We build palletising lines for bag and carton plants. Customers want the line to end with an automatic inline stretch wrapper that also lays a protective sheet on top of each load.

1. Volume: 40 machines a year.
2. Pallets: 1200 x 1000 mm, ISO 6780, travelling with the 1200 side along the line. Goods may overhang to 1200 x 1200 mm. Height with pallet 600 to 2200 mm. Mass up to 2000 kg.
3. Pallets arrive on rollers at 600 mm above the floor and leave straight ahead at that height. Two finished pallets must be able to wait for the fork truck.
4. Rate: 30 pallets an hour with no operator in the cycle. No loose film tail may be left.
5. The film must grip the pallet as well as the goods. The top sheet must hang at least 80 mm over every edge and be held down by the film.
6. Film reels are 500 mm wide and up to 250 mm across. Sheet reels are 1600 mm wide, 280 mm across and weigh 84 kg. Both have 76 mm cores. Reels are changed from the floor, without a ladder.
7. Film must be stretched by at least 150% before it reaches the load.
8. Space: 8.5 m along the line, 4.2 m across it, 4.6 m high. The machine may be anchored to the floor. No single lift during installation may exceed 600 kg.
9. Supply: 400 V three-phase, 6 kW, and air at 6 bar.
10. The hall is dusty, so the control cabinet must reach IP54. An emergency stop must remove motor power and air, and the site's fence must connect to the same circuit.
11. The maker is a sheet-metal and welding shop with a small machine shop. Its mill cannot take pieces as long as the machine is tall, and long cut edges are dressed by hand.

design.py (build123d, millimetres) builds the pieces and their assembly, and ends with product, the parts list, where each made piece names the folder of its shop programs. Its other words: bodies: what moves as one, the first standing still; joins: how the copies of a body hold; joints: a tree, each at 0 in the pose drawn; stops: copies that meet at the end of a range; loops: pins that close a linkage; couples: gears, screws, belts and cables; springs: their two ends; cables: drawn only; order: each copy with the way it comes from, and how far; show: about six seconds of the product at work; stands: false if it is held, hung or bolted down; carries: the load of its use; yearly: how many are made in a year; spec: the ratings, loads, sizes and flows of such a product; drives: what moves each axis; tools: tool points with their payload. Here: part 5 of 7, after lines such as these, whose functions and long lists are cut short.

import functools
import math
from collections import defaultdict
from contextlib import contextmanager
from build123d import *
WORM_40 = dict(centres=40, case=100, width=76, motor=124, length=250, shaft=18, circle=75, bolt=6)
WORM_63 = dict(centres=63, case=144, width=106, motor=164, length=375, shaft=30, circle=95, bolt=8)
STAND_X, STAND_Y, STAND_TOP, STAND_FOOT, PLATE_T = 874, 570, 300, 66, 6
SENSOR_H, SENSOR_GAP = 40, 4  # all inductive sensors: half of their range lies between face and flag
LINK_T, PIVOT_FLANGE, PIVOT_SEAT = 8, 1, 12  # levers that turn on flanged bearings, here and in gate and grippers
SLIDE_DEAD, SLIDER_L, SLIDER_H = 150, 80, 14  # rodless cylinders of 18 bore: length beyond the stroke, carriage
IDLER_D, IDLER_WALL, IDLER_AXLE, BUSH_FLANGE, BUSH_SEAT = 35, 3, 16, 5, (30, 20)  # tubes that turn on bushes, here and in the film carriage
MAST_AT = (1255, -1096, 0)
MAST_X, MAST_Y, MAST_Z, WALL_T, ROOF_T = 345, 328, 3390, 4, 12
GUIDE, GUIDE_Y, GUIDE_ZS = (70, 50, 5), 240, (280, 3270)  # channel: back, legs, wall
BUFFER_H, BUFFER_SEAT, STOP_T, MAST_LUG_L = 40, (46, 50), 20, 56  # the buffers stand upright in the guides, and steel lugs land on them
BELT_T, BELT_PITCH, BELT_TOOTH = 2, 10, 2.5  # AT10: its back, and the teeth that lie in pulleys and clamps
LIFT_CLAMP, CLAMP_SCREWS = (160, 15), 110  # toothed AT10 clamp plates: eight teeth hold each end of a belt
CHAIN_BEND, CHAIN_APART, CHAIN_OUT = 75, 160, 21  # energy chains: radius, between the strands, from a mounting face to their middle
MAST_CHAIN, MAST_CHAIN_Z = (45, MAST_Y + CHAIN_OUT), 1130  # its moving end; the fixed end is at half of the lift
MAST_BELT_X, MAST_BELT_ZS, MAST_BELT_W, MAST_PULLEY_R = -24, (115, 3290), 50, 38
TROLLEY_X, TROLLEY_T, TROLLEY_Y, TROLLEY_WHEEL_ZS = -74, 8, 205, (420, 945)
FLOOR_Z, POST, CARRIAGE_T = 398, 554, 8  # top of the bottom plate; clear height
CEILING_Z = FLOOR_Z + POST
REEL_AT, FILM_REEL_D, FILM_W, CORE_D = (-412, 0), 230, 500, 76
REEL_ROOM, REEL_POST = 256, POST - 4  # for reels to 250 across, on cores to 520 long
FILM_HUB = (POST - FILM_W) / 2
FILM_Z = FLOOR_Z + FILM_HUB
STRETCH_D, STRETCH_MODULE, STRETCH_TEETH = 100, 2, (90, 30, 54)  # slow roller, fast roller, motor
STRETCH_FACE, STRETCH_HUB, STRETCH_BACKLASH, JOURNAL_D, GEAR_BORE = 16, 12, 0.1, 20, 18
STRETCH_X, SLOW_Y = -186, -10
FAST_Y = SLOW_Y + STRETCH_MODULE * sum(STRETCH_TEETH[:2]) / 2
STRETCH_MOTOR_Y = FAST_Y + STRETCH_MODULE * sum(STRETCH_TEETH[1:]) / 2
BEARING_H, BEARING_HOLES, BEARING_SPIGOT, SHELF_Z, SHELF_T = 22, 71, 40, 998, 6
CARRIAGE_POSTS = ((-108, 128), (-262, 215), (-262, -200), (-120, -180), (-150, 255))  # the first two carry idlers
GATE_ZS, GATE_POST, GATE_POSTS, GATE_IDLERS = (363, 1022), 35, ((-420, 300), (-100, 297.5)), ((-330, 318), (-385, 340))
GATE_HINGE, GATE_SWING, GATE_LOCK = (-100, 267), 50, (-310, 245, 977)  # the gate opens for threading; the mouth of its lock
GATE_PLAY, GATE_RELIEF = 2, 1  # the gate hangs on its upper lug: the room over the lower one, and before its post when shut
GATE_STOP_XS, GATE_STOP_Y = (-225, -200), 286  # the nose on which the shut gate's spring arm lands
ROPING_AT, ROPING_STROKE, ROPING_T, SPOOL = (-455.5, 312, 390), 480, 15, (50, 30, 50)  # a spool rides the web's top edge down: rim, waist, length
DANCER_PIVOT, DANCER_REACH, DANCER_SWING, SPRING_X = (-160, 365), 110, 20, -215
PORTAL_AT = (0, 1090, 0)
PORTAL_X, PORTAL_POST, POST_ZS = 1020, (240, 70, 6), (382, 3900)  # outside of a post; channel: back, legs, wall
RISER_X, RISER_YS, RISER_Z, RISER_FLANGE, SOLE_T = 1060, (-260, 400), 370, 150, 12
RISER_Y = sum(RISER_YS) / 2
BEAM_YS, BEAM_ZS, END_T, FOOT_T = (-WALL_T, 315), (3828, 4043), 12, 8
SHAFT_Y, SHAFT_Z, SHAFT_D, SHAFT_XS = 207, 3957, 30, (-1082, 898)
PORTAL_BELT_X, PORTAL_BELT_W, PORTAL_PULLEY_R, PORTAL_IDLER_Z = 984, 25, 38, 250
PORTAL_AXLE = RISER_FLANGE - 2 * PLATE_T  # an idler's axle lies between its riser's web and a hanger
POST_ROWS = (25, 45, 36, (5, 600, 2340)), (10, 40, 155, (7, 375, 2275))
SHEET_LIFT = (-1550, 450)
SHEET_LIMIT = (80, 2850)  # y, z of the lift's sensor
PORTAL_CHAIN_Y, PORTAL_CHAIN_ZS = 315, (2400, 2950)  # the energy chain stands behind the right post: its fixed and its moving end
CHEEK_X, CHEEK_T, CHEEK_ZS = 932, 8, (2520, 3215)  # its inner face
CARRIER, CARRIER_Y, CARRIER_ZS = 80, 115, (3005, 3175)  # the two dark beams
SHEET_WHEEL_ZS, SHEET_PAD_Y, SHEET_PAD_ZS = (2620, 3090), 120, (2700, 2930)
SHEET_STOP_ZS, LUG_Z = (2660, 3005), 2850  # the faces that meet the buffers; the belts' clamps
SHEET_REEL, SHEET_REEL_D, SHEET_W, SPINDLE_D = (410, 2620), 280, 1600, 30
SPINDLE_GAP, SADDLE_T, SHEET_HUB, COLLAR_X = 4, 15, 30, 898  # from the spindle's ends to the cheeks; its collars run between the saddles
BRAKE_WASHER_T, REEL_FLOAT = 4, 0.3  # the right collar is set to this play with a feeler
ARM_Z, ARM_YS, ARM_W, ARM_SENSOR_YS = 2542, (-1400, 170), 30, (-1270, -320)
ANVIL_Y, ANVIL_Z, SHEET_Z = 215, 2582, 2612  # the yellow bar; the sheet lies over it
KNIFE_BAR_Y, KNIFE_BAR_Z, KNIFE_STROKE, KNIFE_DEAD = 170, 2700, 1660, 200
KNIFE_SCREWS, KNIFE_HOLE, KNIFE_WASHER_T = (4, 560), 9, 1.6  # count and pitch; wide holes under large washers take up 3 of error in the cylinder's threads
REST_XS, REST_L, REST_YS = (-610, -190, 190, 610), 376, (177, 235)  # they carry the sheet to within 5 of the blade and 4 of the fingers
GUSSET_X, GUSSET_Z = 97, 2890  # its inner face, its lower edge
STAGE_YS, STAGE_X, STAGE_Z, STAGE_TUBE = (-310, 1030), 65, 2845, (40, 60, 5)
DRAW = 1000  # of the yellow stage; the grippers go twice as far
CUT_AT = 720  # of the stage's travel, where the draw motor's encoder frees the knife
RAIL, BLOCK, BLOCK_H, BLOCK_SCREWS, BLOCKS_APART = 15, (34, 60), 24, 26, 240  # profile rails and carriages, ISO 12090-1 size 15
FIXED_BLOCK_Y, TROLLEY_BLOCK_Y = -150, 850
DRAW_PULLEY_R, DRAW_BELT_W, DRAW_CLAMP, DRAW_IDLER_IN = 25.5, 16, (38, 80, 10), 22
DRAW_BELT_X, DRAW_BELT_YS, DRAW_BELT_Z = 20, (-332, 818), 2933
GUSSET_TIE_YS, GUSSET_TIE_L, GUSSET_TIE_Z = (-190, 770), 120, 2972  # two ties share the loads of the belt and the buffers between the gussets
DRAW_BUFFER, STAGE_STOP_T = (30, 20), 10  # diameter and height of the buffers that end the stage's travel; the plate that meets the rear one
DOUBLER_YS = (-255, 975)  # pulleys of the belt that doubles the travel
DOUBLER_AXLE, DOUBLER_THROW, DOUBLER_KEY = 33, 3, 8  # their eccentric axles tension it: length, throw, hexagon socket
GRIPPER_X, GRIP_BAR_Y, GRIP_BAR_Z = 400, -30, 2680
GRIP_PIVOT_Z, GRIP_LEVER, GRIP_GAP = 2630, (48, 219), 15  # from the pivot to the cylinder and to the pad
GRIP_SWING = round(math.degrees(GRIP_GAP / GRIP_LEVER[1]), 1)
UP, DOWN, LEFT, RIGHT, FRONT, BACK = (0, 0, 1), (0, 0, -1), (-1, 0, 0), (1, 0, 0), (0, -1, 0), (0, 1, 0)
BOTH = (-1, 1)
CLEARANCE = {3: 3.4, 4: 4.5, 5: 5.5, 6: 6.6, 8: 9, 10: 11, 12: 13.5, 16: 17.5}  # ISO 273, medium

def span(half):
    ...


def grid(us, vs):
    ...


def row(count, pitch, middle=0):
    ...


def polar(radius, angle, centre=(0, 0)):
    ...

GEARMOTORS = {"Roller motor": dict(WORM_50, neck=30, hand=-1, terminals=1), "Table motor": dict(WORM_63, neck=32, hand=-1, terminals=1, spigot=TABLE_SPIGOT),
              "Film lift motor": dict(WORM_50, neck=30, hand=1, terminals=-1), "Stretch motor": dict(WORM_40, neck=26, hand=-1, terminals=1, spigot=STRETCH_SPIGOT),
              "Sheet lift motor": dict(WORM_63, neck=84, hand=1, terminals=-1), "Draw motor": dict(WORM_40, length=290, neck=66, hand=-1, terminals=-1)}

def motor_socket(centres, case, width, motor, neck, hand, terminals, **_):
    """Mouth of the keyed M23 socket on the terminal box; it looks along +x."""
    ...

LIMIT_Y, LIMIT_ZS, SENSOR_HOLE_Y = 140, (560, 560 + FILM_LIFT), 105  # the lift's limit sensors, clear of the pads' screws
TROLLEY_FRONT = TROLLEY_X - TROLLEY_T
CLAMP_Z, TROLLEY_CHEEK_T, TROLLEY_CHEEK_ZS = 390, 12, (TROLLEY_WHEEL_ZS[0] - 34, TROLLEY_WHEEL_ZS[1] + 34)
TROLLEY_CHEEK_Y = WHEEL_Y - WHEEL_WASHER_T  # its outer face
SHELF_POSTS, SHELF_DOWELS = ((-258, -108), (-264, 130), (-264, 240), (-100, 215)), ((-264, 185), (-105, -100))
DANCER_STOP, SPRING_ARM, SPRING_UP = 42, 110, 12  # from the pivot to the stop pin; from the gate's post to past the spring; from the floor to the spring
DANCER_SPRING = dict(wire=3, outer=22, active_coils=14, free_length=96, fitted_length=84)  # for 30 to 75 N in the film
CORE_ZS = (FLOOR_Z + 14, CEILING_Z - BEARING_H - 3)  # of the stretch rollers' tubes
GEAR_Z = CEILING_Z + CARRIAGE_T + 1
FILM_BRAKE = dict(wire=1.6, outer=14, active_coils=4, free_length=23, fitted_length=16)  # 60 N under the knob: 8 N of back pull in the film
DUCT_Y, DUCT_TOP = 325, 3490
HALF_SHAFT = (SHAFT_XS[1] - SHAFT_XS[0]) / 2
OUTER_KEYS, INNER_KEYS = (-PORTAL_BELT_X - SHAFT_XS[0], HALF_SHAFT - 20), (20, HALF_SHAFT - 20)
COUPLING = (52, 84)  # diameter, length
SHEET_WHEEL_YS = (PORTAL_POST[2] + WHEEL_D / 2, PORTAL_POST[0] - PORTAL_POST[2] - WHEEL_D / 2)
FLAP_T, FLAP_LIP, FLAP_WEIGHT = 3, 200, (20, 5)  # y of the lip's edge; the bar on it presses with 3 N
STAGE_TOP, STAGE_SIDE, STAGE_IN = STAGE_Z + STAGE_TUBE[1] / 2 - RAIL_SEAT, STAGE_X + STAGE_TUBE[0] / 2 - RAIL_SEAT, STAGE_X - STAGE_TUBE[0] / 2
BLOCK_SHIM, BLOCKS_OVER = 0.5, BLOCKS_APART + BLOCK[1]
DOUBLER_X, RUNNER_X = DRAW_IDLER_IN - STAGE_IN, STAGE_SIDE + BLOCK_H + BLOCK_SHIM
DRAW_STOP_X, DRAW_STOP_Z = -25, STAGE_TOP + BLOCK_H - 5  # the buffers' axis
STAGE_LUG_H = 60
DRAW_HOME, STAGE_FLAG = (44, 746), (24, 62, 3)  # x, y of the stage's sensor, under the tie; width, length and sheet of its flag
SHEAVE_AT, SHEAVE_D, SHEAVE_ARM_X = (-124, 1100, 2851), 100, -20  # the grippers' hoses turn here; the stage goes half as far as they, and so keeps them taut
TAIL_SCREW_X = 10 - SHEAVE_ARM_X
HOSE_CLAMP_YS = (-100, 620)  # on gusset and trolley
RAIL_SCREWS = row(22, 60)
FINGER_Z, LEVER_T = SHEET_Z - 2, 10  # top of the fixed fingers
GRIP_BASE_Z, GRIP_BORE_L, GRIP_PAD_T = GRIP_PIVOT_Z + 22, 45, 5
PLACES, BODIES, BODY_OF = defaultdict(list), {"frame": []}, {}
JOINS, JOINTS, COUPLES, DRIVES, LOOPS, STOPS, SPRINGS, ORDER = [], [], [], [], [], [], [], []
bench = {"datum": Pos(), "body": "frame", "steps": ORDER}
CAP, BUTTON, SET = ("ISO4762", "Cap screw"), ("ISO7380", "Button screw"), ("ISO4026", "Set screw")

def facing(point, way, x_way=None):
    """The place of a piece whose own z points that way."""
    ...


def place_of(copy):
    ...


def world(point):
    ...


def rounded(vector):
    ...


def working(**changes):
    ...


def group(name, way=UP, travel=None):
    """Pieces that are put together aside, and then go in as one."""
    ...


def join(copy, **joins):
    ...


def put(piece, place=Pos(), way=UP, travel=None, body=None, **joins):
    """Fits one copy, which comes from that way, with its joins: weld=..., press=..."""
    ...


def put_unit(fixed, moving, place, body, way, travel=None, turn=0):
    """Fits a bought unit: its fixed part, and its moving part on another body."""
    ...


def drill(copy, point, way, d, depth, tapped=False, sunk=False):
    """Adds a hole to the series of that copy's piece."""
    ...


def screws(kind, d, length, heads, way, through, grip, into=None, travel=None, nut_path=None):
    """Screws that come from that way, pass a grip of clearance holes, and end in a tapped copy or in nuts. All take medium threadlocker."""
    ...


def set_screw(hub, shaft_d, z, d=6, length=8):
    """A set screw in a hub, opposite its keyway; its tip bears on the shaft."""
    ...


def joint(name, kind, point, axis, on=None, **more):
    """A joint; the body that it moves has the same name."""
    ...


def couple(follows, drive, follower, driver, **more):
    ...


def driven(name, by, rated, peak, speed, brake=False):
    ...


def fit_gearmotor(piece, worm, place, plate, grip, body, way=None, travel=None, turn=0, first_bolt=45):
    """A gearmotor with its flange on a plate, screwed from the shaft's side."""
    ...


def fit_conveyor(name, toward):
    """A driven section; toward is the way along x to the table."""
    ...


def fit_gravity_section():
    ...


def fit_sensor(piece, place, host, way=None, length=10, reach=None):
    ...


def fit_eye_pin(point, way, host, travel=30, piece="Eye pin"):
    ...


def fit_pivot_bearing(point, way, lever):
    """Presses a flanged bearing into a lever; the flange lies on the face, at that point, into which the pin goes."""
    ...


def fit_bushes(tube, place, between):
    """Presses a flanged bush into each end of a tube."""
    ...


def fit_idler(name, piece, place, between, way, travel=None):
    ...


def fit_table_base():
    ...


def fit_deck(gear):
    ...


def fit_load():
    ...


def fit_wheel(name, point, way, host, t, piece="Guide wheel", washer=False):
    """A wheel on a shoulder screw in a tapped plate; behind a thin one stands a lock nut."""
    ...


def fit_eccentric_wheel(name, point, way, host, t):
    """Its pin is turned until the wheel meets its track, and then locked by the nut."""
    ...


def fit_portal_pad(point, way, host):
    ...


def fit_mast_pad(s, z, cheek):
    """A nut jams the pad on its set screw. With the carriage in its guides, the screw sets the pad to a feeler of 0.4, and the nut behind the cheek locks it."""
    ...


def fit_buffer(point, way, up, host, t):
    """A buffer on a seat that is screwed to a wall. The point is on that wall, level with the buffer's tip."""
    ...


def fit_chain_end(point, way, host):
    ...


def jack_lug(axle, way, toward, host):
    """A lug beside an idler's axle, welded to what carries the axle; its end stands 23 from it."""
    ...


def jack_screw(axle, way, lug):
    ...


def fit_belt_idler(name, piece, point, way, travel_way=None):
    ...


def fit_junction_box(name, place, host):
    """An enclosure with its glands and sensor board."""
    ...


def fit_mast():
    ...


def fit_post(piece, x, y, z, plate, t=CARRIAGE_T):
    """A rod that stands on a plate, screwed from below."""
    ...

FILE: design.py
def fit_film_carriage():
    trolley = put("Trolley plate", Pos(TROLLEY_X, 0, 0))
    cheeks = [put("Trolley cheek", Pos(0, s * (TROLLEY_CHEEK_Y - TROLLEY_CHEEK_T / 2), 0), RIGHT, weld=trolley) for s in BOTH]
    for (s, cheek), (z, way) in grid(list(zip(BOTH, cheeks)), list(zip(TROLLEY_CHEEK_ZS, (DOWN, UP)))):
        put("Mast stop lug", facing((-GUIDE[0] / 2, s * (TROLLEY_CHEEK_Y - TROLLEY_CHEEK_T + MAST_LUG_L / 2), z), way), way, weld=cheek)
    seat = put("Belt seat", facing((TROLLEY_X, 0, CLAMP_Z), RIGHT), RIGHT, weld=trolley)
    put("Sensor flag", facing((TROLLEY_X, LIMIT_Y, LIMIT_ZS[0]), RIGHT), RIGHT, weld=trolley)
    box_plate = put("Box plate", Pos(TROLLEY_X, 0, 0), weld=trolley)
    arm = put("Mast chain arm", Pos(0, 0, MAST_CHAIN_Z), BACK, weld=box_plate)
    floor = put("Carriage floor", Pos(0, 0, FLOOR_Z), LEFT, weld=trolley)
    put("Carriage web", Pos(0, 0, FLOOR_Z), LEFT, weld=floor)
    put("Carriage guard", Pos(0, 0, FLOOR_Z), FRONT, weld=floor)
    put("Carriage stile", facing((-322, 222, FLOOR_Z + POST / 2), RIGHT), LEFT, weld=floor)

    strand = MAST_BELT_X - MAST_PULLEY_R
    clamp = put("Belt clamp", facing((strand, 0, CLAMP_Z), RIGHT), RIGHT)
    heads = [(TROLLEY_FRONT, y, z) for y, z in grid(row(2, MAST_BELT_W + 9), row(2, CLAMP_SCREWS, CLAMP_Z))]
    screws(CAP, 8, 45, heads, LEFT, [trolley, seat, clamp], strand + LIFT_CLAMP[1] - TROLLEY_FRONT)
    fit_chain_end((MAST_CHAIN[0], MAST_CHAIN[1] + CHAIN_OUT, MAST_CHAIN_Z), FRONT, arm)
    fit_sensor("Roping valve", facing((-28, MAST_CHAIN[1] + CHAIN_OUT + WALL_T, MAST_CHAIN_Z), BACK), arm)
    bumper = put("Crush bumper", facing((-290, 15, FLOOR_Z - CARRIAGE_T), DOWN), DOWN)
    screws(BUTTON, 5, 16, [(-280, y, FLOOR_Z) for y in (-110, 160)], UP, floor, CARRIAGE_T, bumper)
    wheels = []
    for s, cheek in zip(BOTH, cheeks):
        for z, inward in zip(TROLLEY_WHEEL_ZS, (70, -70)):
            wheels.append(fit_wheel(f"mast wheel {len(wheels) + 1}", (-GUIDE[0] / 2, s * TROLLEY_CHEEK_Y, z), (0, s, 0), cheek, TROLLEY_CHEEK_T, washer=True))
            fit_mast_pad(s, z + inward, cheek)
    fit_gate(floor, fit_stretch_unit(floor))
    fit_junction_box("film carriage box", facing((TROLLEY_X - 4, 61, 1250), LEFT, FRONT), box_plate)

    post = fit_post("Reel post", *REEL_AT, FLOOR_Z, floor)
    drill(post, (*REEL_AT, FLOOR_Z + REEL_POST), DOWN, 8, 31, True)
    with working(body=joint("film reel", "hinge", (*REEL_AT, FILM_Z), UP)), group("film reel", UP, 600):
        reel = put("Film reel", Pos(*REEL_AT, FILM_Z))
        put("Film hub", Pos(*REEL_AT, FILM_Z), DOWN, press=reel)  # the hubs wedge in the card core by hand
        put("Film hub", facing((*REEL_AT, FILM_Z + FILM_W), DOWN), press=reel)
    hub_top = FILM_Z + FILM_W + FILM_HUB
    put("Film brake washer", Pos(*REEL_AT, hub_top))
    put("Film brake spring", Pos(*REEL_AT, hub_top + 2))
    put("Film knob", Pos(*REEL_AT, hub_top + 2 + FILM_BRAKE["fitted_length"]))
    put("Film web", Pos(0, 0, FILM_Z), "threaded")
    put("Film end", Pos(0, 0, FILM_Z), "threaded", body="film gate")
    return clamp


def fit_stretch_unit(floor):
    names, bearings, turns = ("slow roller", "fast roller"), [], (0, 180 / STRETCH_TEETH[1])
    ears = lambda y, z: [(STRETCH_X + dx, y, z) for dx in span(BEARING_HOLES / 2)]
    for name, y, turn in zip(names, (SLOW_Y, FAST_Y), turns):
        at = lambda z: (STRETCH_X, y, z)
        joint(name, "hinge", at(FLOOR_Z), UP)
        housing, ring = put_unit("Stretch bearing", "Stretch bearing ring", facing(at(FLOOR_Z - CARRIAGE_T), DOWN), name, DOWN)
        screws(BUTTON, 6, 20, ears(y, FLOOR_Z), UP, floor, CARRIAGE_T, housing)
        with working(body=name), group(name, UP, 750):
            core = put("Stretch core", Pos(*at(CORE_ZS[0])))
            put("Lower journal", facing(at(CORE_ZS[0]), DOWN), DOWN, weld=core, press=ring)
            journal = put("Upper journal", Pos(*at(CORE_ZS[1])) * Rot(0, 0, turn), weld=core)
            put("Stretch sleeve", Pos(*at(CORE_ZS[0])), UP, 600, glue=core)
        housing, ring = put_unit("Stretch bearing", "Stretch bearing ring", facing(at(CEILING_Z), DOWN), name, UP)
        join(journal, press=ring)
        bearings.append(housing)
    posts = [fit_post("Carriage post", x, y, FLOOR_Z, floor) for x, y in CARRIAGE_POSTS]
    for name, point in zip(("wrap idler", "film idler"), CARRIAGE_POSTS):
        fit_idler(name, "Film idler", Pos(*point, FLOOR_Z), POST, UP, 750)
    top, top_z = put("Carriage top", Pos(0, 0, CEILING_Z), [(0, 0, 45), (0, -40, 0), (-400, 0, 0)]), CEILING_Z + CARRIAGE_T
    for (x, y), post in zip(CARRIAGE_POSTS, posts):
        screws(BUTTON, 8, 20, [(x, y, top_z)], UP, top, CARRIAGE_T, post)
    for y, housing in zip((SLOW_Y, FAST_Y), bearings):
        screws(BUTTON, 6, 20, ears(y, top_z), UP, top, CARRIAGE_T, housing)

    gears, gear_top = [], GEAR_Z + STRETCH_FACE + STRETCH_HUB
    for name, piece, y, turn in zip(names, ("Slow gear", "Fast gear"), (SLOW_Y, FAST_Y), turns):
        clocked = Pos(STRETCH_X, y, 0) * Rot(0, 0, turn)
        put("Gear key", clocked * Pos(0, 0, (GEAR_Z + gear_top) / 2), polar(1, turn) + (0,), 20, name)
        gears.append(put(piece, clocked * facing((0, 0, gear_top), DOWN), body=name))
        set_screw(gears[-1], GEAR_BORE - 0.02, STRETCH_FACE + STRETCH_HUB / 2)
    for x, y in SHELF_DOWELS:
        drill(top, (x, y, top_z), DOWN, 8, CARRIAGE_T)
        put("Shelf dowel", Pos(x, y, CEILING_Z + 1), press=top)
    with group("stretch drive", UP, 500):
        shelf = put("Motor shelf", Pos(0, 0, SHELF_Z))
        for x, y in SHELF_DOWELS:
            drill(shelf, (x, y, SHELF_Z), UP, 8, SHELF_T)
        for x, y in SHELF_POSTS:
            put("Shelf spacer", Pos(x, y, top_z), DOWN, weld=shelf)
        put("Gear guard", Pos(0, 0, SHELF_Z), DOWN, weld=shelf)
        flange = facing((STRETCH_X, STRETCH_MOTOR_Y, SHELF_Z + SHELF_T), DOWN, FRONT)
        motor = fit_gearmotor("Stretch motor", WORM_40, flange, shelf, SHELF_T, "pre-stretch", turn=90)
        pinion = put("Motor gear", flange * Pos(0, 0, SHELF_Z + SHELF_T - gear_top) * Rot(0, 0, 90), DOWN, body="pre-stretch")
        set_screw(pinion, GEAR_BORE, STRETCH_FACE + STRETCH_HUB / 2)
    screws(CAP, 8, 60, [(x, y, SHELF_Z + SHELF_T) for x, y in SHELF_POSTS], UP, shelf, SHELF_Z + SHELF_T - top_z, top)
    couple("fast roller", "pre-stretch", gears[1], pinion, ratio=STRETCH_TEETH[2] / STRETCH_TEETH[1])
    couple("slow roller", "fast roller", gears[0], gears[1], ratio=-STRETCH_TEETH[1] / STRETCH_TEETH[0])
    driven("pre-stretch", motor, 32, 50, 840)
    return top


def fit_gate(floor, top):
    """It hangs on floor and top, and carries dancer, exit idlers and roping spool. Opened, it bares the stretch rollers, and its switch holds them still."""
    hinges = [(Vector(*GATE_HINGE, z), way) for z, way in ((FLOOR_Z - CARRIAGE_T, DOWN), (CEILING_Z + CARRIAGE_T, UP))]
    flanges = [(point + Vector(way) * play, way) for (point, way), play in zip(hinges, (GATE_PLAY, 0))]
    lock, switch = Vector(GATE_LOCK), put("Gate switch", Pos(*GATE_LOCK))
    screws(CAP, 5, 45, [lock + (0, dy, 15) for dy in (-95, -50)], UP, switch, lock.Z + 15 - hinges[1][0].Z, top)
    joint("film gate", "hinge", hinges[0][0], DOWN, range=[0, GATE_SWING], after={"film lift": 500}, holds_by="hand")
    with working(body="film gate"), group("film gate", BACK):
        lower = put("Lower gate bar", Pos(0, 0, GATE_ZS[0] - CARRIAGE_T))
        front, rear = [put("Gate post", Pos(x, y, GATE_ZS[0]), weld=lower) for x, y in GATE_POSTS]
        upper = put("Upper gate bar", Pos(0, 0, GATE_ZS[1]), weld=[front, rear])
        lookout = facing((-218, 346, GATE_ZS[1] + CARRIAGE_T + 78), (*polar(1, 145), 0), UP)  # toward the table's axis
        stalk = put("Photocell stalk", lookout, weld=upper)
        for z in 480, 590:
            put("Roping finger", facing((GATE_POSTS[0][0], GATE_POSTS[0][1] - GATE_POST / 2, z), FRONT), FRONT, 60, weld=front)
        lugs = [put("Gate hinge lug", Pos(point + Vector(way) * (PIVOT_FLANGE + LINK_T / 2)), FRONT, weld=rear) for point, way in flanges]
        arm = put("Gate lock arm", Pos(0, 0, lock.Z), FRONT, weld=front)
        spring_at = Vector(SPRING_X, GATE_STOP_Y + CARRIAGE_T, FLOOR_Z + SPRING_UP)
        seat = put("Spring arm", facing((GATE_POSTS[1][0] - (GATE_POST + SPRING_ARM) / 2, spring_at.Y, spring_at.Z), FRONT), LEFT, 60, weld=rear)
        screws(CAP, 8, 8, [spring_at], BACK, [], 0, seat)
        for flange, lug in zip(flanges, lugs):
            fit_pivot_bearing(*flange, lug)
        screws(BUTTON, 4, 10, [lock + (dx, 31, 3) for dx in span(11)], UP, put("Gate switch tongue", Pos(lock), FRONT), 3, arm)
        fit_roping_slide(front)
        fit_gate_rollers(lower, upper, spring_at)
        fit_sensor("Photocell", lookout * Pos(39, 0, 6), stalk)
    for hinge, plate, travel, pin in zip(hinges, (floor, top), (30, 24), ("Eye pin", "Jaw pin")):
        fit_eye_pin(*hinge, plate, travel, pin)
    STOPS.extend({"joint": "film gate", "at": angle, "between": [copy, floor]} for angle, copy in ((0, seat), (GATE_SWING, rear)))


def fit_roping_slide(post):
    foot = Vector(ROPING_AT)
    middle = foot + (0, SLIDER_H + ROPING_T, ROPING_STROKE + SLIDE_DEAD / 2)
    joint("roping", "slide", foot, DOWN, range=[0, ROPING_STROKE])
    with group("roping slide", LEFT):
        slide = put_unit("Roping slide", "Roping slider", Pos(foot), "roping", UP)
        with working(body="roping"):
            plate = put("Roping plate", facing(middle, FRONT), BACK)
            screws(BUTTON, 5, 25, [middle + (dx, 0, dz) for dx, dz in grid(span(11), span(31))], BACK, plate, ROPING_T, slide[1])
            put("Roping spool", facing(middle + (0, 0.3, 0), BACK), BACK, body=joint("roping spool", "hinge", middle, BACK))
            fit_eye_pin(middle, BACK, plate, 70, "Spool pin")
    screws(CAP, 5, 45, [(GATE_POSTS[0][0] + GATE_POST / 2, foot.Y - 15, z) for z in (430, 930)], RIGHT, post, GATE_POST, slide[0])
    driven("roping", slide, 130, 150, 300)


def fit_gate_rollers(lower, upper, spring_at):
    """The exit idlers and the sprung dancer, between the two bars of the gate."""
    between, (x, y), axles = GATE_ZS[1] - GATE_ZS[0], DANCER_PIVOT, []
    for name, point in zip(("gate idler", "exit idler"), GATE_IDLERS):
        with group(name + " on its axle", BACK):
            fit_idler(name, "Gate idler", Pos(*point, GATE_ZS[0]), between, UP)
            axles.append(put("Gate axle", Pos(*point, GATE_ZS[0]), UP, 700))
    fit_sensor("Dancer sensor", facing((x - 58, y + 8, GATE_ZS[1]), DOWN), upper)
    spring = put("Dancer spring", facing(spring_at, BACK), BACK)
    with group("dancer", BACK):
        with working(body=joint("dancer", "hinge", (x, y, GATE_ZS[0]), UP, range=[0, DANCER_SWING])):
            tube = put("Dancer tube", Pos(x, y, GATE_ZS[0] + BUSH_FLANGE))
            arms = [put("Dancer arm", Pos(x, y, z), way, weld=tube) for z, way in ((FLOOR_Z - PLATE_T, DOWN), (CEILING_Z, UP))]
            put("Dancer flag", Pos(x - 58, y + 8, CEILING_Z + PLATE_T), weld=arms[1])
            spring_end = spring_at + (0, DANCER_SPRING["fitted_length"], 0)
            screws(CAP, 8, 8, [spring_end], FRONT, [], 0, put("Spring tab", facing(spring_end, BACK), weld=arms[0]))
            fit_bushes(tube, Pos(x, y, GATE_ZS[0]), between)
            with group("dancer roller on its axle", LEFT):
                fit_idler("dancer roller", "Film idler", Pos(x - DANCER_REACH, y, FLOOR_Z), POST, UP)
                axle = put("Carriage post", Pos(x - DANCER_REACH, y, FLOOR_Z), UP, 700)
            for arm, z, way in zip(arms, (FLOOR_Z - PLATE_T, CEILING_Z + PLATE_T), (DOWN, UP)):
                screws(BUTTON, 8, 20, [(x - DANCER_REACH, y, z)], way, arm, PLATE_T, axle)
        axles.append(put("Gate axle", Pos(x, y, GATE_ZS[0]), UP, 700))
    for point, axle in zip((*GATE_IDLERS, DANCER_PIVOT), axles):
        screws(BUTTON, 8, 20, [(*point, GATE_ZS[0] - CARRIAGE_T)], DOWN, lower, CARRIAGE_T, axle)
        screws(BUTTON, 8, 20, [(*point, GATE_ZS[1] + CARRIAGE_T)], UP, upper, CARRIAGE_T, axle)
    pin = put("Dancer stop", Pos(x + DANCER_STOP, y, GATE_ZS[0]), UP, 60)
    screws(BUTTON, 6, 20, [(x + DANCER_STOP, y, GATE_ZS[0] - CARRIAGE_T)], DOWN, lower, CARRIAGE_T, pin)
    STOPS.extend({"joint": "dancer", "at": angle, "between": [arms[0], pin]} for angle in (0, DANCER_SWING))
    SPRINGS.append({"copy": spring, "from": ["film gate", world(spring_at)], "to": ["dancer", world(spring_end)]})


def idler_fork(s, riser):
    """The riser's web and a hanger carry the two ends of a lift belt's idler. Gives for each the place and way of its screw, and its jack's place and lug."""
    axle, ends = Vector(s * (RISER_X - RISER_FLANGE / 2), SHAFT_Y, PORTAL_IDLER_Z), []
    hanger = put("Idler hanger", Pos(axle - (s * (PORTAL_AXLE + PLATE_T) / 2, 0, 0)), (-s, 0, 0), weld=riser)
    for out, host in (Vector(s, 0, 0), riser), (Vector(-s, 0, 0), hanger):
        jack = axle + out * (PORTAL_AXLE / 2 - 23)
        ends.append((axle + out * RISER_FLANGE / 2, out, jack, jack_lug(jack, UP, out, host)))
    return ends


def fit_portal():
    feet, posts, idlers, web = [Pos(s * RISER_X, RISER_Y, 0) * Rot(0, 0, 90 - 90 * s) for s in BOTH], [], [], PORTAL_X - PORTAL_POST[2]
    with group("portal base"):
        tie = put("Portal tie", facing((PLATE_T - RISER_X, RISER_Y, 314), RIGHT))
        risers = [put("Portal riser", foot, (s, 0, 0), weld=tie) for s, foot in zip(BOTH, feet)]
        forks = [idler_fork(s, riser) for s, riser in zip(BOTH, risers)]
    for s, foot, riser, fork in zip(BOTH, feet, risers, forks):
        axle = (s * (RISER_X - PLATE_T), SHAFT_Y, PORTAL_IDLER_Z)
        hub, idler = fit_belt_idler(f"sheet lift idler {len(idlers) + 1}", "Portal idler", axle, (-s, 0, 0), BACK)
        for head, out, jack, lug in fork:
            screws(CAP, 12, 35, [head], out, [], PLATE_T, hub)
            jack_screw(jack, UP, lug)
        with group(f"portal post {len(posts) + 1}"):
            sole = put("Post sole", foot * Pos(0, 0, RISER_Z))
            post = put("Left post" if s < 0 else "Right post", Pos(s * PORTAL_X, PORTAL_POST[0] / 2, POST_ZS[0]) * Rot(0, 0, 90 * s), weld=sole)
            put("Foot gusset", Pos(s * (PORTAL_X + FOOT_T / 2), 0, 0), (s, 0, 0), weld=[sole, post])
            for d, apart, y, pairs in POST_ROWS:
                for z, dz in grid(row(*pairs), span(apart / 2)):
                    drill(post, (s * PORTAL_X, y, z + dz), (-s, 0, 0), d, PORTAL_POST[2], sunk=True)
            if s > 0:
                duct = put("Cable duct", Pos(web, DUCT_Y, POST_ZS[0]) * Rot(0, 0, 90), weld=sole)
                for end in SHEET_LIFT:
                    put("Sensor flag", facing((web, SHEET_LIMIT[0], SHEET_LIMIT[1] + end), LEFT), LEFT, weld=post)
                stays = [put("Duct stay", facing((web, (DUCT_Y + 25 + PORTAL_POST[0]) / 2, z), RIGHT), RIGHT, weld=[duct, post]) for z in row(3, 1000, PORTAL_CHAIN_ZS[0])]
                fit_chain_end((PORTAL_X, PORTAL_CHAIN_Y, PORTAL_CHAIN_ZS[0]), RIGHT, stays[1])
        screws(CAP, 12, 35, [(s * 935, RISER_Y + dy, POST_ZS[0]) for dy in (-300, -160, 160, 300)], UP, [sole, riser], SOLE_T + PLATE_T,
               nut_path=[(0, 0, -24), (0, 40, 0), (-s * 200, 0, 0)])
        fit_buffer((s * web, SHEET_PAD_Y, SHEET_STOP_ZS[0] + SHEET_LIFT[0]), (-s, 0, 0), UP, post, PORTAL_POST[2])
        posts.append(post)
        idlers.append(idler)

    with working(body=joint("sheet lift", "slide", (0, SHEET_PAD_Y, CHEEK_ZS[0]), UP, range=SHEET_LIFT)), group("sheet carriage", UP, 1500):
        clamps = fit_sheet_carriage()
    for s, post in zip(BOTH, posts):
        fit_buffer((s * web, SHEET_PAD_Y, SHEET_STOP_ZS[1] + SHEET_LIFT[1]), (-s, 0, 0), DOWN, post, PORTAL_POST[2])

    on_shaft = lambda x, way: facing((x, SHAFT_Y, SHAFT_Z), way, DOWN)
    with group("portal head"):
        beam = put("Head beam")
        ends = [put(piece, Pos(s * (PORTAL_X + END_T / 2), 0, 0), (s, 0, 0), weld=beam) for s, piece in zip(BOTH, ("Bearing end", "Motor end"))]
        for x in span(978):
            cleat = put("Head cleat", facing((x, 0, 3975), BACK), BACK, 60)
            screws(BUTTON, 8, 20, [(x, BEAM_YS[0], z) for z in row(2, 74, 3980)], FRONT, beam, WALL_T, cleat)
        keyed = lambda x, way: on_shaft(x, way) * Rot(0, 0, 180)
        motor = fit_gearmotor("Sheet lift motor", WORM_63, on_shaft(PORTAL_X + END_T, LEFT), ends[1], END_T, "cross shaft", turn=180)
        with working(body="cross shaft"):
            right = put("Portal pulley", keyed(PORTAL_BELT_X, RIGHT), LEFT, 130)
            left = put("Portal pulley", keyed(-PORTAL_BELT_X, LEFT), DOWN)
            for piece, start, keys, travel in ("Inner shaft", SHAFT_XS[0] + HALF_SHAFT, INNER_KEYS, 60), ("Outer shaft", SHAFT_XS[0], OUTER_KEYS, 1000):
                coupling = put("Shaft coupling", keyed(start + HALF_SHAFT - COUPLING[1] / 2, RIGHT), LEFT, 60)
                with group(piece.lower(), LEFT, travel):
                    shaft = put(piece, keyed(start, RIGHT))
                    for along in keys:
                        put("Shaft key", keyed(start + along, RIGHT), press=shaft)
                for z in 20, COUPLING[1] - 20:
                    set_screw(coupling, SHAFT_D, z)
            for pulley in left, right:
                set_screw(pulley, SHAFT_D, -PORTAL_BELT_W / 2 - 9)
        housing, ring = put_unit("Shaft bearing", "Shaft bearing ring", keyed(-PORTAL_X - END_T, LEFT), "cross shaft", LEFT)
        screws(CAP, 12, 35, [(-PORTAL_X - END_T - 15, SHAFT_Y + dy, SHAFT_Z + dz) for dy, dz in grid(span(47.5), span(47.5))], LEFT, housing, 15, ends[0])
        set_screw(ring, SHAFT_D, 39.5)
    for s, end, post in zip(BOTH, ends, posts):
        screws(BUTTON, 10, 25, [(s * 978, BEAM_YS[0], z) for z in (3848, 3882)], FRONT, [beam, post], WALL_T + PORTAL_POST[2],
               nut_path=[(0, 25, 0), (-s * 120, 0, 0), (0, 0, -150), (0, -300, 0)])
        screws(BUTTON, 10, 30, [(s * (PORTAL_X + END_T), y, 3865) for y in (50, 120)], (s, 0, 0), [end, post], END_T + PORTAL_POST[2],
               nut_path=[(-s * 120, 0, 0), (0, 0, -150), (0, -300, 0)])

    for s, pulley, idler, clamp in zip(BOTH, (left, right), idlers, clamps):
        belt = put("Portal belt", on_shaft(s * PORTAL_BELT_X, RIGHT), "threaded")
        couple(BODY_OF[idler], "cross shaft", idler, pulley, belt=belt)
    couple("cross shaft", "sheet lift", pulley, clamp, belt=belt)
    driven("sheet lift", motor, 4400, 6600, 111, brake=True)


def draw_stop_lug(y, way, pad):
    """The lug of a buffer whose tip is at y and looks that way. Gives it with the buffer's foot and way."""
    foot = Vector(DRAW_STOP_X, y, DRAW_STOP_Z) - Vector(way) * DRAW_BUFFER[1]
    return put("Draw stop lug", facing((-STAGE_IN - 1, foot.Y - 20 * way[1], foot.Z), RIGHT), RIGHT, 30, weld=pad), foot, way

def fit_sheet_carriage():
    across = lambda y, z: facing((-CHEEK_X, y, z), RIGHT)
    lower = put("Carrier beam", across(CARRIER_Y, CARRIER_ZS[0]))
    gussets = [put(f"{hand} gusset", Pos(s * GUSSET_X, 0, 0), (s, 0, 0), 900, weld=lower) for s, hand in zip(BOTH, ("Left", "Right"))]
    upper = put("Carrier beam", across(CARRIER_Y, CARRIER_ZS[1]), weld=gussets)
    drill(upper, (0, CARRIER_Y - CARRIER / 2, CARRIER_ZS[1]), BACK, 25, 3)
    pad_z = STAGE_TOP + BLOCK_H
    pads = [put("Block pad", Pos(s * (GUSSET_X + STAGE_IN + 1) / 2, FIXED_BLOCK_Y, pad_z), DOWN, weld=plate) for s, plate in zip(BOTH, gussets)]
    anchor = put("Belt anchor", facing((-STAGE_IN - 1, ANCHOR_Y, STAGE_Z + DRAW_PULLEY_R + BELT_T + 17.5), RIGHT), RIGHT, 30, weld=pads[0])
    ties = [put("Gusset tie", Pos(0, y, GUSSET_TIE_Z), weld=gussets) for y in GUSSET_TIE_YS]
    stops = [draw_stop_lug(y, way, pads[0]) for y, way in ((STAGE_YS[0], FRONT), (STAGE_YS[1] - STAGE_STOP_T - DRAW, BACK))]
    cheeks = [put(f"{hand} carriage cheek", Pos(s * (CHEEK_X + CHEEK_T / 2), 0, 0), (s, 0, 0), weld=[lower, upper]) for s, hand in zip(BOTH, ("Left", "Right"))]
    bar = put("Sheet bar", across(ANVIL_Y, ANVIL_Z), DOWN, weld=cheeks)
    angle = put("Knife bar", across(KNIFE_BAR_Y + 60, KNIFE_BAR_Z) * Rot(0, 0, 90), FRONT, weld=cheeks)
    back, lugs = CARRIER_Y + CARRIER / 2, []
    plates = [put(piece, Pos(x, back, 0), BACK, weld=[lower, upper]) for piece, x in (("Valve plate", -545), ("Junction plate", 520))]
    for s, cheek in zip(BOTH, cheeks):
        for y, z in (58, 2855), (192, 2872):
            put("Cheek doubler", facing((s * CHEEK_X, y, z), (-s, 0, 0)), (-s, 0, 0), weld=cheek)
        for z in SHEET_WHEEL_ZS:
            put("Wheel doubler", Pos(s * (CHEEK_X - CHEEK_T / 2), 0, z), FRONT, weld=cheek)
        hook = put("Reel hook", Pos(s * (CHEEK_X + PLATE_T / 2), 0, 0), BACK, weld=cheek)
        put("Reel saddle", Pos(s * (CHEEK_X - SADDLE_T / 2), *SHEET_REEL), BACK, weld=[cheek, hook])
        for z, way in zip(SHEET_STOP_ZS, (UP, DOWN)):
            put("Portal stop lug", facing((s * (CHEEK_X + CHEEK_T + 35), SHEET_PAD_Y, z), way), (s, 0, 0), weld=cheek)
        put("Sheet bar stay", Pos(s * CHEEK_X, ANVIL_Y - 10, ANVIL_Z - 20) * Rot(0, 0, 90 - 90 * s), DOWN, weld=[bar, cheek])
        put("Sheet guide", Pos(s * 330, KNIFE_BAR_Y + 55, KNIFE_BAR_Z + 60), UP, 40, weld=angle)
        lugs.append(put("Belt lug", facing((s * (CHEEK_X + CHEEK_T + 35), SHAFT_Y - PORTAL_PULLEY_R - BELT_T, LUG_Z), FRONT), (s, 0, 0), weld=cheek))
    arm = put("Portal chain arm", Pos(0, 0, PORTAL_CHAIN_ZS[1]), RIGHT, weld=cheeks[1])
    fit_chain_end((PORTAL_X + 2 * CHAIN_OUT + CHAIN_APART, PORTAL_CHAIN_Y, PORTAL_CHAIN_ZS[1]), LEFT, arm)
    clamps, strand = [], SHAFT_Y - PORTAL_PULLEY_R
    for s, cheek, lug in zip(BOTH, cheeks, lugs):
        x, out = s * (CHEEK_X + CHEEK_T), (s, 0, 0)
        clamps.append(put("Portal belt clamp", facing((s * PORTAL_BELT_X, strand, LUG_Z), BACK), BACK, 60))
        heads = [(u, strand - BELT_T - 10, z) for u, z in grid(row(2, PORTAL_BELT_W + 9, s * PORTAL_BELT_X), row(2, CLAMP_SCREWS, LUG_Z))]
        screws(CAP, 8, 40, heads, FRONT, [lug, clamps[-1]], 10 + BELT_T + LIFT_CLAMP[1])
        for z in SHEET_WHEEL_ZS:
            number = len(PLACES["Eccentric pin"]) + 1
            fit_wheel(f"portal front wheel {number}", (x, SHEET_WHEEL_YS[0], z), out, cheek, CHEEK_T)
            fit_eccentric_wheel(f"portal rear wheel {number}", (x, SHEET_WHEEL_YS[1], z), out, cheek, CHEEK_T)
        for z in SHEET_PAD_ZS:
            fit_portal_pad((x, SHEET_PAD_Y, z), out, cheek)
    fit_sensor("Proximity sensor", facing((CHEEK_X + CHEEK_T, *SHEET_LIMIT), RIGHT, UP), cheeks[1])

    knife_at = Vector(0, KNIFE_BAR_Y + 20, KNIFE_BAR_Z)
    joint("sheet cut", "slide", knife_at, RIGHT, range=[0, KNIFE_STROKE], after={"sheet draw": CUT_AT})
    cylinder = put_unit("Knife cylinder", "Knife slider", Pos(knife_at), "sheet cut", BACK, 550)
    seats = [knife_at + (x, 0, 5) for x in row(*KNIFE_SCREWS)]
    for seat in seats:
        drill(angle, seat, DOWN, KNIFE_HOLE, 5)
        put("Knife washer", Pos(seat), UP, 10)
    screws(CAP, 6, 16, [seat + (0, 0, KNIFE_WASHER_T) for seat in seats], UP, [], 5 + KNIFE_WASHER_T, cylinder[0])
    with working(body="sheet cut"):
        seat = knife_at + (-KNIFE_STROKE / 2, -18, -42)
        screws(BUTTON, 4, 8, [seat + (dx, -0.6, -9) for dx in span(10)], FRONT, put("Knife blade", Pos(seat) * Rot(0, 0, 180), FRONT), 0.6, cylinder[1])
    driven("sheet cut", cylinder, 250, 290, 800)
    for k, x in enumerate(REST_XS):
        put("Sheet rest", Pos(x, sum(REST_YS) / 2, ANVIL_Z + 20), BACK, glue=bar)
        with group(f"nip flap {k + 1}", BACK):
            flap = put("Nip flap", Pos(x, 0, 0))
            put("Flap weight", facing((x - REST_L / 2 + 5, FLAP_LIP + 2 + FLAP_WEIGHT[0] / 2, SHEET_Z + FLAP_T + FLAP_WEIGHT[1] / 2), RIGHT), glue=flap)
        screws(BUTTON, 5, 10, [(x + dx, KNIFE_BAR_Y + 60 + FLAP_T, KNIFE_BAR_Z + 20) for dx in span(120)], BACK, flap, FLAP_T, angle)

    fit_sheet_reel(cheeks)
    fit_telescope(gussets, pads, anchor, ties[1], stops)
    valves = Vector(-545, back + PLATE_T, sum(CARRIER_ZS) / 2)
    island = put("Valve island", facing(valves, BACK, UP), BACK)
    screws(CAP, 5, 70, [valves + (0, 66, dz) for dz in span(61)], BACK, island, 66, plates[0])
    fit_junction_box("sheet carriage box", facing((500, back + PLATE_T, 3128), BACK, LEFT), plates[1])
    for s, cheek in zip(BOTH, cheeks):
        x = s * (CHEEK_X - ARM_W / 2)
        arm = put("Sensor arm", facing((x, ARM_YS[0], ARM_Z), BACK, (s, 0, 0)), DOWN)
        for y in 82, 152:
            drill(arm, (s * (CHEEK_X - ARM_W), y, ARM_Z), (s, 0, 0), 14, WALL_T)
            screws(CAP, 8, 16, [(s * (CHEEK_X - WALL_T), y, ARM_Z)], (-s, 0, 0), arm, WALL_T, cheek, travel=45)
        for y in ARM_SENSOR_YS:
            fit_sensor("Side photocell", facing((x, y, ARM_Z - s * ARM_W / 2), (0, 0, -s), BACK), arm)
    return clamps


def fit_sheet_reel(cheeks):
    """A new reel is lifted over the hooks while the telescope is drawn out."""
    with group("sheet reel on its spindle", [(0, 0, 16), (0, 220, 0), (0, 0, 40), (0, 300, 0)]):
        with working(body=joint("sheet reel", "hinge", (0, *SHEET_REEL), RIGHT)):
            put("Sheet reel", facing((-SHEET_W / 2, *SHEET_REEL), RIGHT))
            for s in BOTH:
                put("Sheet hub", facing((s * SHEET_W / 2, *SHEET_REEL), (-s, 0, 0)), (s, 0, 0))
        spindle = put("Reel spindle", facing((SPINDLE_GAP - CHEEK_X, *SHEET_REEL), RIGHT), LEFT, 1900)
        hub_end = SHEET_W / 2 + SHEET_HUB
        for s in BOTH:
            put("Sheet brake washer", facing((s * hub_end, *SHEET_REEL), (s, 0, 0)), (s, 0, 0))
            put("Reel spacer", facing((s * (hub_end + BRAKE_WASHER_T), *SHEET_REEL), (s, 0, 0)), (s, 0, 0))
        put("Sheet brake spring", facing((COLLAR_X + REEL_FLOAT, *SHEET_REEL), LEFT), RIGHT)
        for x, way in (-COLLAR_X, LEFT), (COLLAR_X + REEL_FLOAT, RIGHT):
            set_screw(put("Spindle collar", facing((x, *SHEET_REEL), way, FRONT), way), SPINDLE_D, 8)
    for s, cheek in zip(BOTH, cheeks):
        point, inward = Vector(s * (CHEEK_X + CHEEK_T), *SHEET_REEL), Vector(-s, 0, 0)
        put("Spindle knob", facing(point, -inward), -inward, 32)
        drill(cheek, point, inward, CLEARANCE[12], CHEEK_T)
        drill(spindle, point + inward * (CHEEK_T + SPINDLE_GAP), inward, 12, 26, True)


ANCHOR_Y, STAGE_LUG_Y, TROLLEY_LUG_Y = -100, 744, 900


def fit_guide(place, along, tube, body):
    """A profile rail on the stage, and its two blocks on another body."""
    plane = Plane(place)
    rail = put("Profile rail", place, plane.z_dir)
    screws(CAP, 4, 16, [plane.from_local_coords((0, y, RAIL - 5)) for y in RAIL_SCREWS], plane.z_dir, rail, RAIL - 5, tube, travel=25)
    return [put("Rail block", Pos(0, y - plane.origin.Y, 0) * place, BACK, 1400, body) for y in row(2, BLOCKS_APART, along)]


def screw_block(carriage, length, through, grip):
    plane = Plane(bench["datum"].inverse() * place_of(carriage))
    heads = [plane.from_local_coords((u, v, BLOCK_H + grip)) for u, v in grid(row(2, BLOCK_SCREWS), row(2, BLOCK_SCREWS))]
    screws(CAP, 4, length, heads, plane.z_dir, through, grip, carriage)


def clamp_draw_belt(x, y, z, way, through, grip, length, path=None):
    """Locks eight teeth of a strand, whose toothed side is at z and looks that way, on its lug."""
    clamp = put("Draw belt clamp", facing((x, y, z), way), path or way, 6)
    screws(CAP, 5, length, [(x + dx, y + dy, z - way[2] * (grip + BELT_T)) for dx, dy in grid(span(13), span(20))], -Vector(way), through, grip + BELT_T, clamp)
    return clamp


def fit_telescope(gussets, pads, anchor, tie, stops):
    front, back = [(DRAW_BELT_X, y, DRAW_BELT_Z) for y in DRAW_BELT_YS]
    flange = facing((GUSSET_X + PLATE_T, *back[1:]), LEFT, UP)
    motor = fit_gearmotor("Draw motor", WORM_40, flange, gussets[1], PLATE_T, "draw pulley")
    pulley = put("Draw pulley", facing(back, LEFT, UP), LEFT, 50, "draw pulley")
    set_screw(pulley, 18, -DRAW_BELT_W / 2 - 9)
    hub, idler = fit_belt_idler("draw idler", "Draw tensioner", (GUSSET_X, *front[1:]), LEFT, UP)
    for s in BOTH:
        screws(BUTTON, 10, 25, [(s * (GUSSET_X + PLATE_T), *front[1:])], (s, 0, 0), [], PLATE_T, hub)
    fit_sensor("Proximity sensor", facing((*DRAW_HOME, GUSSET_TIE_Z), DOWN, BACK), tie)
    buffers = []
    for stop_lug, foot, way in stops:
        drill(stop_lug, foot, -Vector(way), 8, 17, True)
        buffers.append(put("Draw buffer", facing(foot, way), way, 30))
    belt = put("Draw belt", facing(front, RIGHT), "threaded")

    middle, doublers = sum(STAGE_YS) / 2, []
    joint("sheet draw", "slide", (0, FIXED_BLOCK_Y, STAGE_TOP), FRONT, range=[0, DRAW])
    joint("gripper trolley", "slide", (0, TROLLEY_BLOCK_Y, STAGE_Z), FRONT, "sheet draw", range=[0, DRAW])
    with working(body="sheet draw"), group("telescope", [(0, -40, 0), (0, 0, -10), (0, -1500, 0)]):
        nose = put("Stage end", facing((0, STAGE_YS[0], STAGE_Z), FRONT))
        tubes = [put(f"{hand} stage tube", facing((s * STAGE_X, STAGE_YS[0], STAGE_Z), BACK), BACK, weld=nose) for s, hand in zip(BOTH, ("Left", "Right"))]
        tail = put("Stage tail", facing((0, STAGE_YS[1], STAGE_Z), BACK), BACK, weld=tubes)
        lug = put("Stage lug", facing((STAGE_IN, STAGE_LUG_Y, DRAW_BELT_Z - DRAW_PULLEY_R - BELT_T - STAGE_LUG_H / 2), LEFT), weld=tubes[1])
        put("Stage flag", Pos(DRAW_HOME[0], STAGE_LUG_Y - DRAW_CLAMP[1] / 2, GUSSET_TIE_Z - SENSOR_H - SENSOR_GAP), weld=lug)
        for y in DOUBLER_YS:
            hub, wheel = fit_belt_idler(f"doubler pulley {len(doublers) + 1}", "Draw idler", (-STAGE_IN, y, STAGE_Z), RIGHT, UP)
            drill(tubes[0], (-STAGE_SIDE, y, STAGE_Z - DOUBLER_THROW), RIGHT, 14, STAGE_TUBE[2])
            screws(CAP, 8, 16, [(-STAGE_IN - STAGE_TUBE[2], y, STAGE_Z - DOUBLER_THROW)], LEFT, tubes[0], STAGE_TUBE[2], hub, travel=60)
            doublers.append(wheel)
        doubler = put("Doubler belt", facing((DOUBLER_X, DOUBLER_YS[0], STAGE_Z), RIGHT), "threaded")
        fixed = [fit_guide(Pos(s * STAGE_X, middle, STAGE_TOP), FIXED_BLOCK_Y, tube, "sheet lift") for s, tube in zip(BOTH, tubes)]
        running = [fit_guide(facing((s * STAGE_SIDE, middle, STAGE_Z), (s, 0, 0), UP), TROLLEY_BLOCK_Y, tube, "gripper trolley") for s, tube in zip(BOTH, tubes)]
        with working(body="gripper trolley"):
            with group("gripper trolley", DOWN):
                runners, lugs = fit_gripper_trolley()
            for runner, pair in zip(runners, running):
                for carriage in pair:
                    shim = put("Block shim", bench["datum"].inverse() * place_of(carriage) * Pos(0, 0, BLOCK_H), UP, 60)
                    screw_block(carriage, 12, [runner, shim], PLATE_T + BLOCK_SHIM)
            fit_sensor("Hose clamp", facing((-RUNNER_X - PLATE_T, HOSE_CLAMP_YS[1], SHEAVE_AT[2] - SHEAVE_D / 2 - 2), LEFT), runners[0])
            drawn = clamp_draw_belt(DOUBLER_X, TROLLEY_LUG_Y, STAGE_Z - DRAW_PULLEY_R, UP, lugs, 20, 30)
        arm = put("Sheave arm", Pos(0, 0, STAGE_Z), BACK)
        screws(CAP, 6, 16, [(x, STAGE_YS[1] + 2 * PLATE_T, STAGE_Z) for x in (-STAGE_X, -TAIL_SCREW_X)], BACK, arm, PLATE_T, tail)
        fit_wheel("hose sheave", SHEAVE_AT, LEFT, arm, PLATE_T, "Hose sheave")
    for pad, pair in zip(pads, fixed):
        for carriage in pair:
            screw_block(carriage, 16, pad, 10)
    fit_sensor("Hose clamp", facing((-GUSSET_X - PLATE_T, HOSE_CLAMP_YS[0], SHEAVE_AT[2] + SHEAVE_D / 2 + 2), LEFT), gussets[0], length=8)
    stop = put("Stage stop", Pos(0, STAGE_YS[1], STAGE_Z), [(0, -6, 0), (0, 0, 300)], body="sheet draw")
    drill(stop, (-TAIL_SCREW_X, STAGE_YS[1], STAGE_Z), FRONT, CLEARANCE[8], STAGE_STOP_T)  # clears the tip of the arm's screw
    with working(body="sheet draw"):
        for x, length, through in (-TAIL_SCREW_X, 20, [arm, tail]), (TAIL_SCREW_X, 16, [tail]):
            grip = PLATE_T * len(through)
            screws(CAP, 6, length, [(x, STAGE_YS[1] + grip, STAGE_Z - 13)], BACK, through, grip, stop)
    STOPS.extend({"joint": "sheet draw", "at": at, "between": pair} for at, *pair in zip((0, DRAW), (nose, stop), buffers))
    held = clamp_draw_belt(DOUBLER_X, ANCHOR_Y, STAGE_Z + DRAW_PULLEY_R, DOWN, anchor, 35, 45)
    with working(body="sheet draw"):
        pulled = clamp_draw_belt(DRAW_BELT_X, STAGE_LUG_Y, DRAW_BELT_Z - DRAW_PULLEY_R, UP, lug, STAGE_LUG_H, 70, [(0, 0, 3), (-40, 0, 0), (0, -100, 0), (0, 0, 400)])
    couple("draw pulley", "sheet draw", pulley, pulled, belt=belt)
    couple("draw idler", "draw pulley", idler, pulley, belt=belt)
    couple("doubler pulley 1", "sheet draw", doublers[0], held, belt=doubler)
    couple("doubler pulley 2", "doubler pulley 1", doublers[1], doublers[0], belt=doubler)
    couple("gripper trolley", "doubler pulley 1", drawn, doublers[0], belt=doubler)
    driven("sheet draw", motor, 780, 1200, 248)


def fit_gripper_trolley():
    face, strand = GRIP_BAR_Y - 20, STAGE_Z - DRAW_PULLEY_R - BELT_T
    bridge = put("Trolley bridge", Pos(0, TROLLEY_LUG_Y, strand - 20))
    lug = put("Trolley lug", Pos(DOUBLER_X, TROLLEY_LUG_Y, strand - 12), weld=bridge)
    runners = [put("Trolley runner", Pos(s * (RUNNER_X + PLATE_T / 2), 0, 0), (s, 0, 0), weld=bridge) for s in BOTH]
    foot_x = RUNNER_X + PLATE_T + 46
    feet = [put("Bar foot", facing((s * foot_x, face, GRIP_BAR_Z), FRONT), (s, 0, 0), weld=runner) for s, runner in zip(BOTH, runners)]
    bar = put("Gripper bar", facing((-GRIPPER_X - 50, GRIP_BAR_Y, GRIP_BAR_Z), RIGHT), DOWN)
    for s, foot, name in zip(BOTH, feet, ("left gripper", "right gripper")):
        screws(CAP, 8, 60, [(s * foot_x + dx, face - PLATE_T, GRIP_BAR_Z) for dx in span(24)], FRONT, [foot, bar], PLATE_T + 40)
        fit_gripper(name, s * GRIPPER_X, bar)
    return runners, [bridge, lug]


def fit_gripper(name, x, bar):
    """A cylinder pulls up the tail of a lever, whose pad pinches the sheet on a fixed finger."""
    pivot, (tail, reach) = Vector(x, GRIP_BAR_Y, GRIP_PIVOT_Z), GRIP_LEVER
    eye, shoe_at, beside = pivot - (0, tail, 0), Pos(x, GRIP_BAR_Y + reach, FINGER_Z + GRIP_GAP + GRIP_PAD_T), Vector(LEVER_T / 2, 0, 0)
    joint(name, "hinge", pivot, LEFT, range=[0, GRIP_SWING])
    cylinder = put_unit("Gripper cylinder", "Gripper rod", Pos(x, eye.Y, GRIP_BASE_Z), joint(name + " rod", "slide", eye, UP), FRONT)
    screws(CAP, 6, 55, [(x + dx, GRIP_BAR_Y + 20, GRIP_BAR_Z + 8) for dx in span(22)], BACK, bar, 40, cylinder[0])
    with group(name, DOWN):
        finger = put("Gripper finger", Pos(x, 0, FINGER_Z))
        lug = put("Gripper lug", Pos(pivot), weld=finger)
        with working(body=name), group(name + " lever"):
            jaw = put("Gripper jaw", Pos(pivot + beside + (PIVOT_FLANGE, 0, 0)))
            shoe = put("Gripper shoe", shoe_at, DOWN, weld=jaw)
            fit_pivot_bearing(pivot + beside, RIGHT, jaw)
            put("Gripper pad", shoe_at * Pos(0, 0, -GRIP_PAD_T), DOWN, glue=shoe)
        fit_eye_pin(pivot + beside, RIGHT, lug, piece="Jaw pin")
        for dx in span(34):
            put("Finger spacer", Pos(x + dx, GRIP_BAR_Y, FINGER_Z))
    screws(CAP, 8, 60, [(x + dx, GRIP_BAR_Y, FINGER_Z - PLATE_T) for dx in span(34)], DOWN, finger, GRIP_BAR_Z - 30 - FINGER_Z + PLATE_T, bar)
    fit_eye_pin(eye + beside, RIGHT, cylinder[1], piece="Jaw pin")
    LOOPS.append({"between": [name, name + " rod"], "type": "slot", "at": world(eye), "axis": RIGHT, "along": BACK})
    driven(name, cylinder, 27, 30, 30)


slewing_gear = fit_table_base()
with working(body="turntable"):
    fit_deck(slewing_gear)
with working(datum=Pos(*MAST_AT)):
    fit_mast()
fit_conveyor("infeed", 1)
fit_conveyor("outfeed", -1)
fit_gravity_section()
with working(datum=Pos(*PORTAL_AT)):
    fit_portal()
with working(body="turntable"):
    fit_load()


# ================================================================ cables and air lines
CABLES, POWER, SIGNAL, AIR = [], "#8a8f8c plastic", "#a9aeab plastic", "#9fb2c4 plastic"
EARTH = "#8fb818 plastic"
CABLE_BEND = 3.5  # radius, in diameters
CHAIN_D = 24


class Run:
    """The corners of a cable's way on one body."""

    def __init__(self, start, body="frame"):
        self.body, self.corners, self.radii = body, [Vector(start)], {}

    def to(self, x=None, y=None, z=None):
        self.corners.append(Vector([old if new is None else new for old, new in zip(self.corners[-1], (x, y, z))]))
        return self

    def via(self, datum, *points):
        self.corners += [Vector(datum) + point for point in points]
        return self

    def turn_back(self, radius, **across):
        """A half turn of that radius, from the last corner across to the other strand."""
        self.to(**across)
        self.radii.update({len(self.corners) - k: radius for k in (1, 2)})
        return self

    def into(self, point, way, lead=45):
        """Ends in a socket that looks that way."""
        return self.to(*(Vector(point) + Vector(way) * lead)).to(*point)


def cable(d, finish, *runs):
    through = []
    for run in runs:
        ways = [(b - a).normalized() for a, b in zip(run.corners, run.corners[1:])]
        stations = [(run.corners[0], ways[0])]
        for k, (corner, a, b) in enumerate(zip(run.corners[1:], ways, ways[1:]), 1):
            tangent = run.radii.get(k, CABLE_BEND * d) * max(0.5, math.tan(math.radians(a.get_angle(b)) / 2))
            stations += [(corner - a * tangent, a), (corner + b * tangent, b)]
        through += [[run.body, rounded(point), rounded(way)] for point, way in stations + [(run.corners[-1], ways[-1])]]
    CABLES.append({"d": d, "finish": finish, "through": through})


def port(copy, *point):
    return Plane(place_of(copy)).from_local_coords(point)


def socket(motor):
    return port(motor, *motor_socket(**GEARMOTORS[motor.rpartition("-")[0]])), Plane(place_of(motor)).x_dir


def terminal(k, above=False):
    return port("Terminal strip-1", 170 - 20 * k, 28 if above else -28, 22)
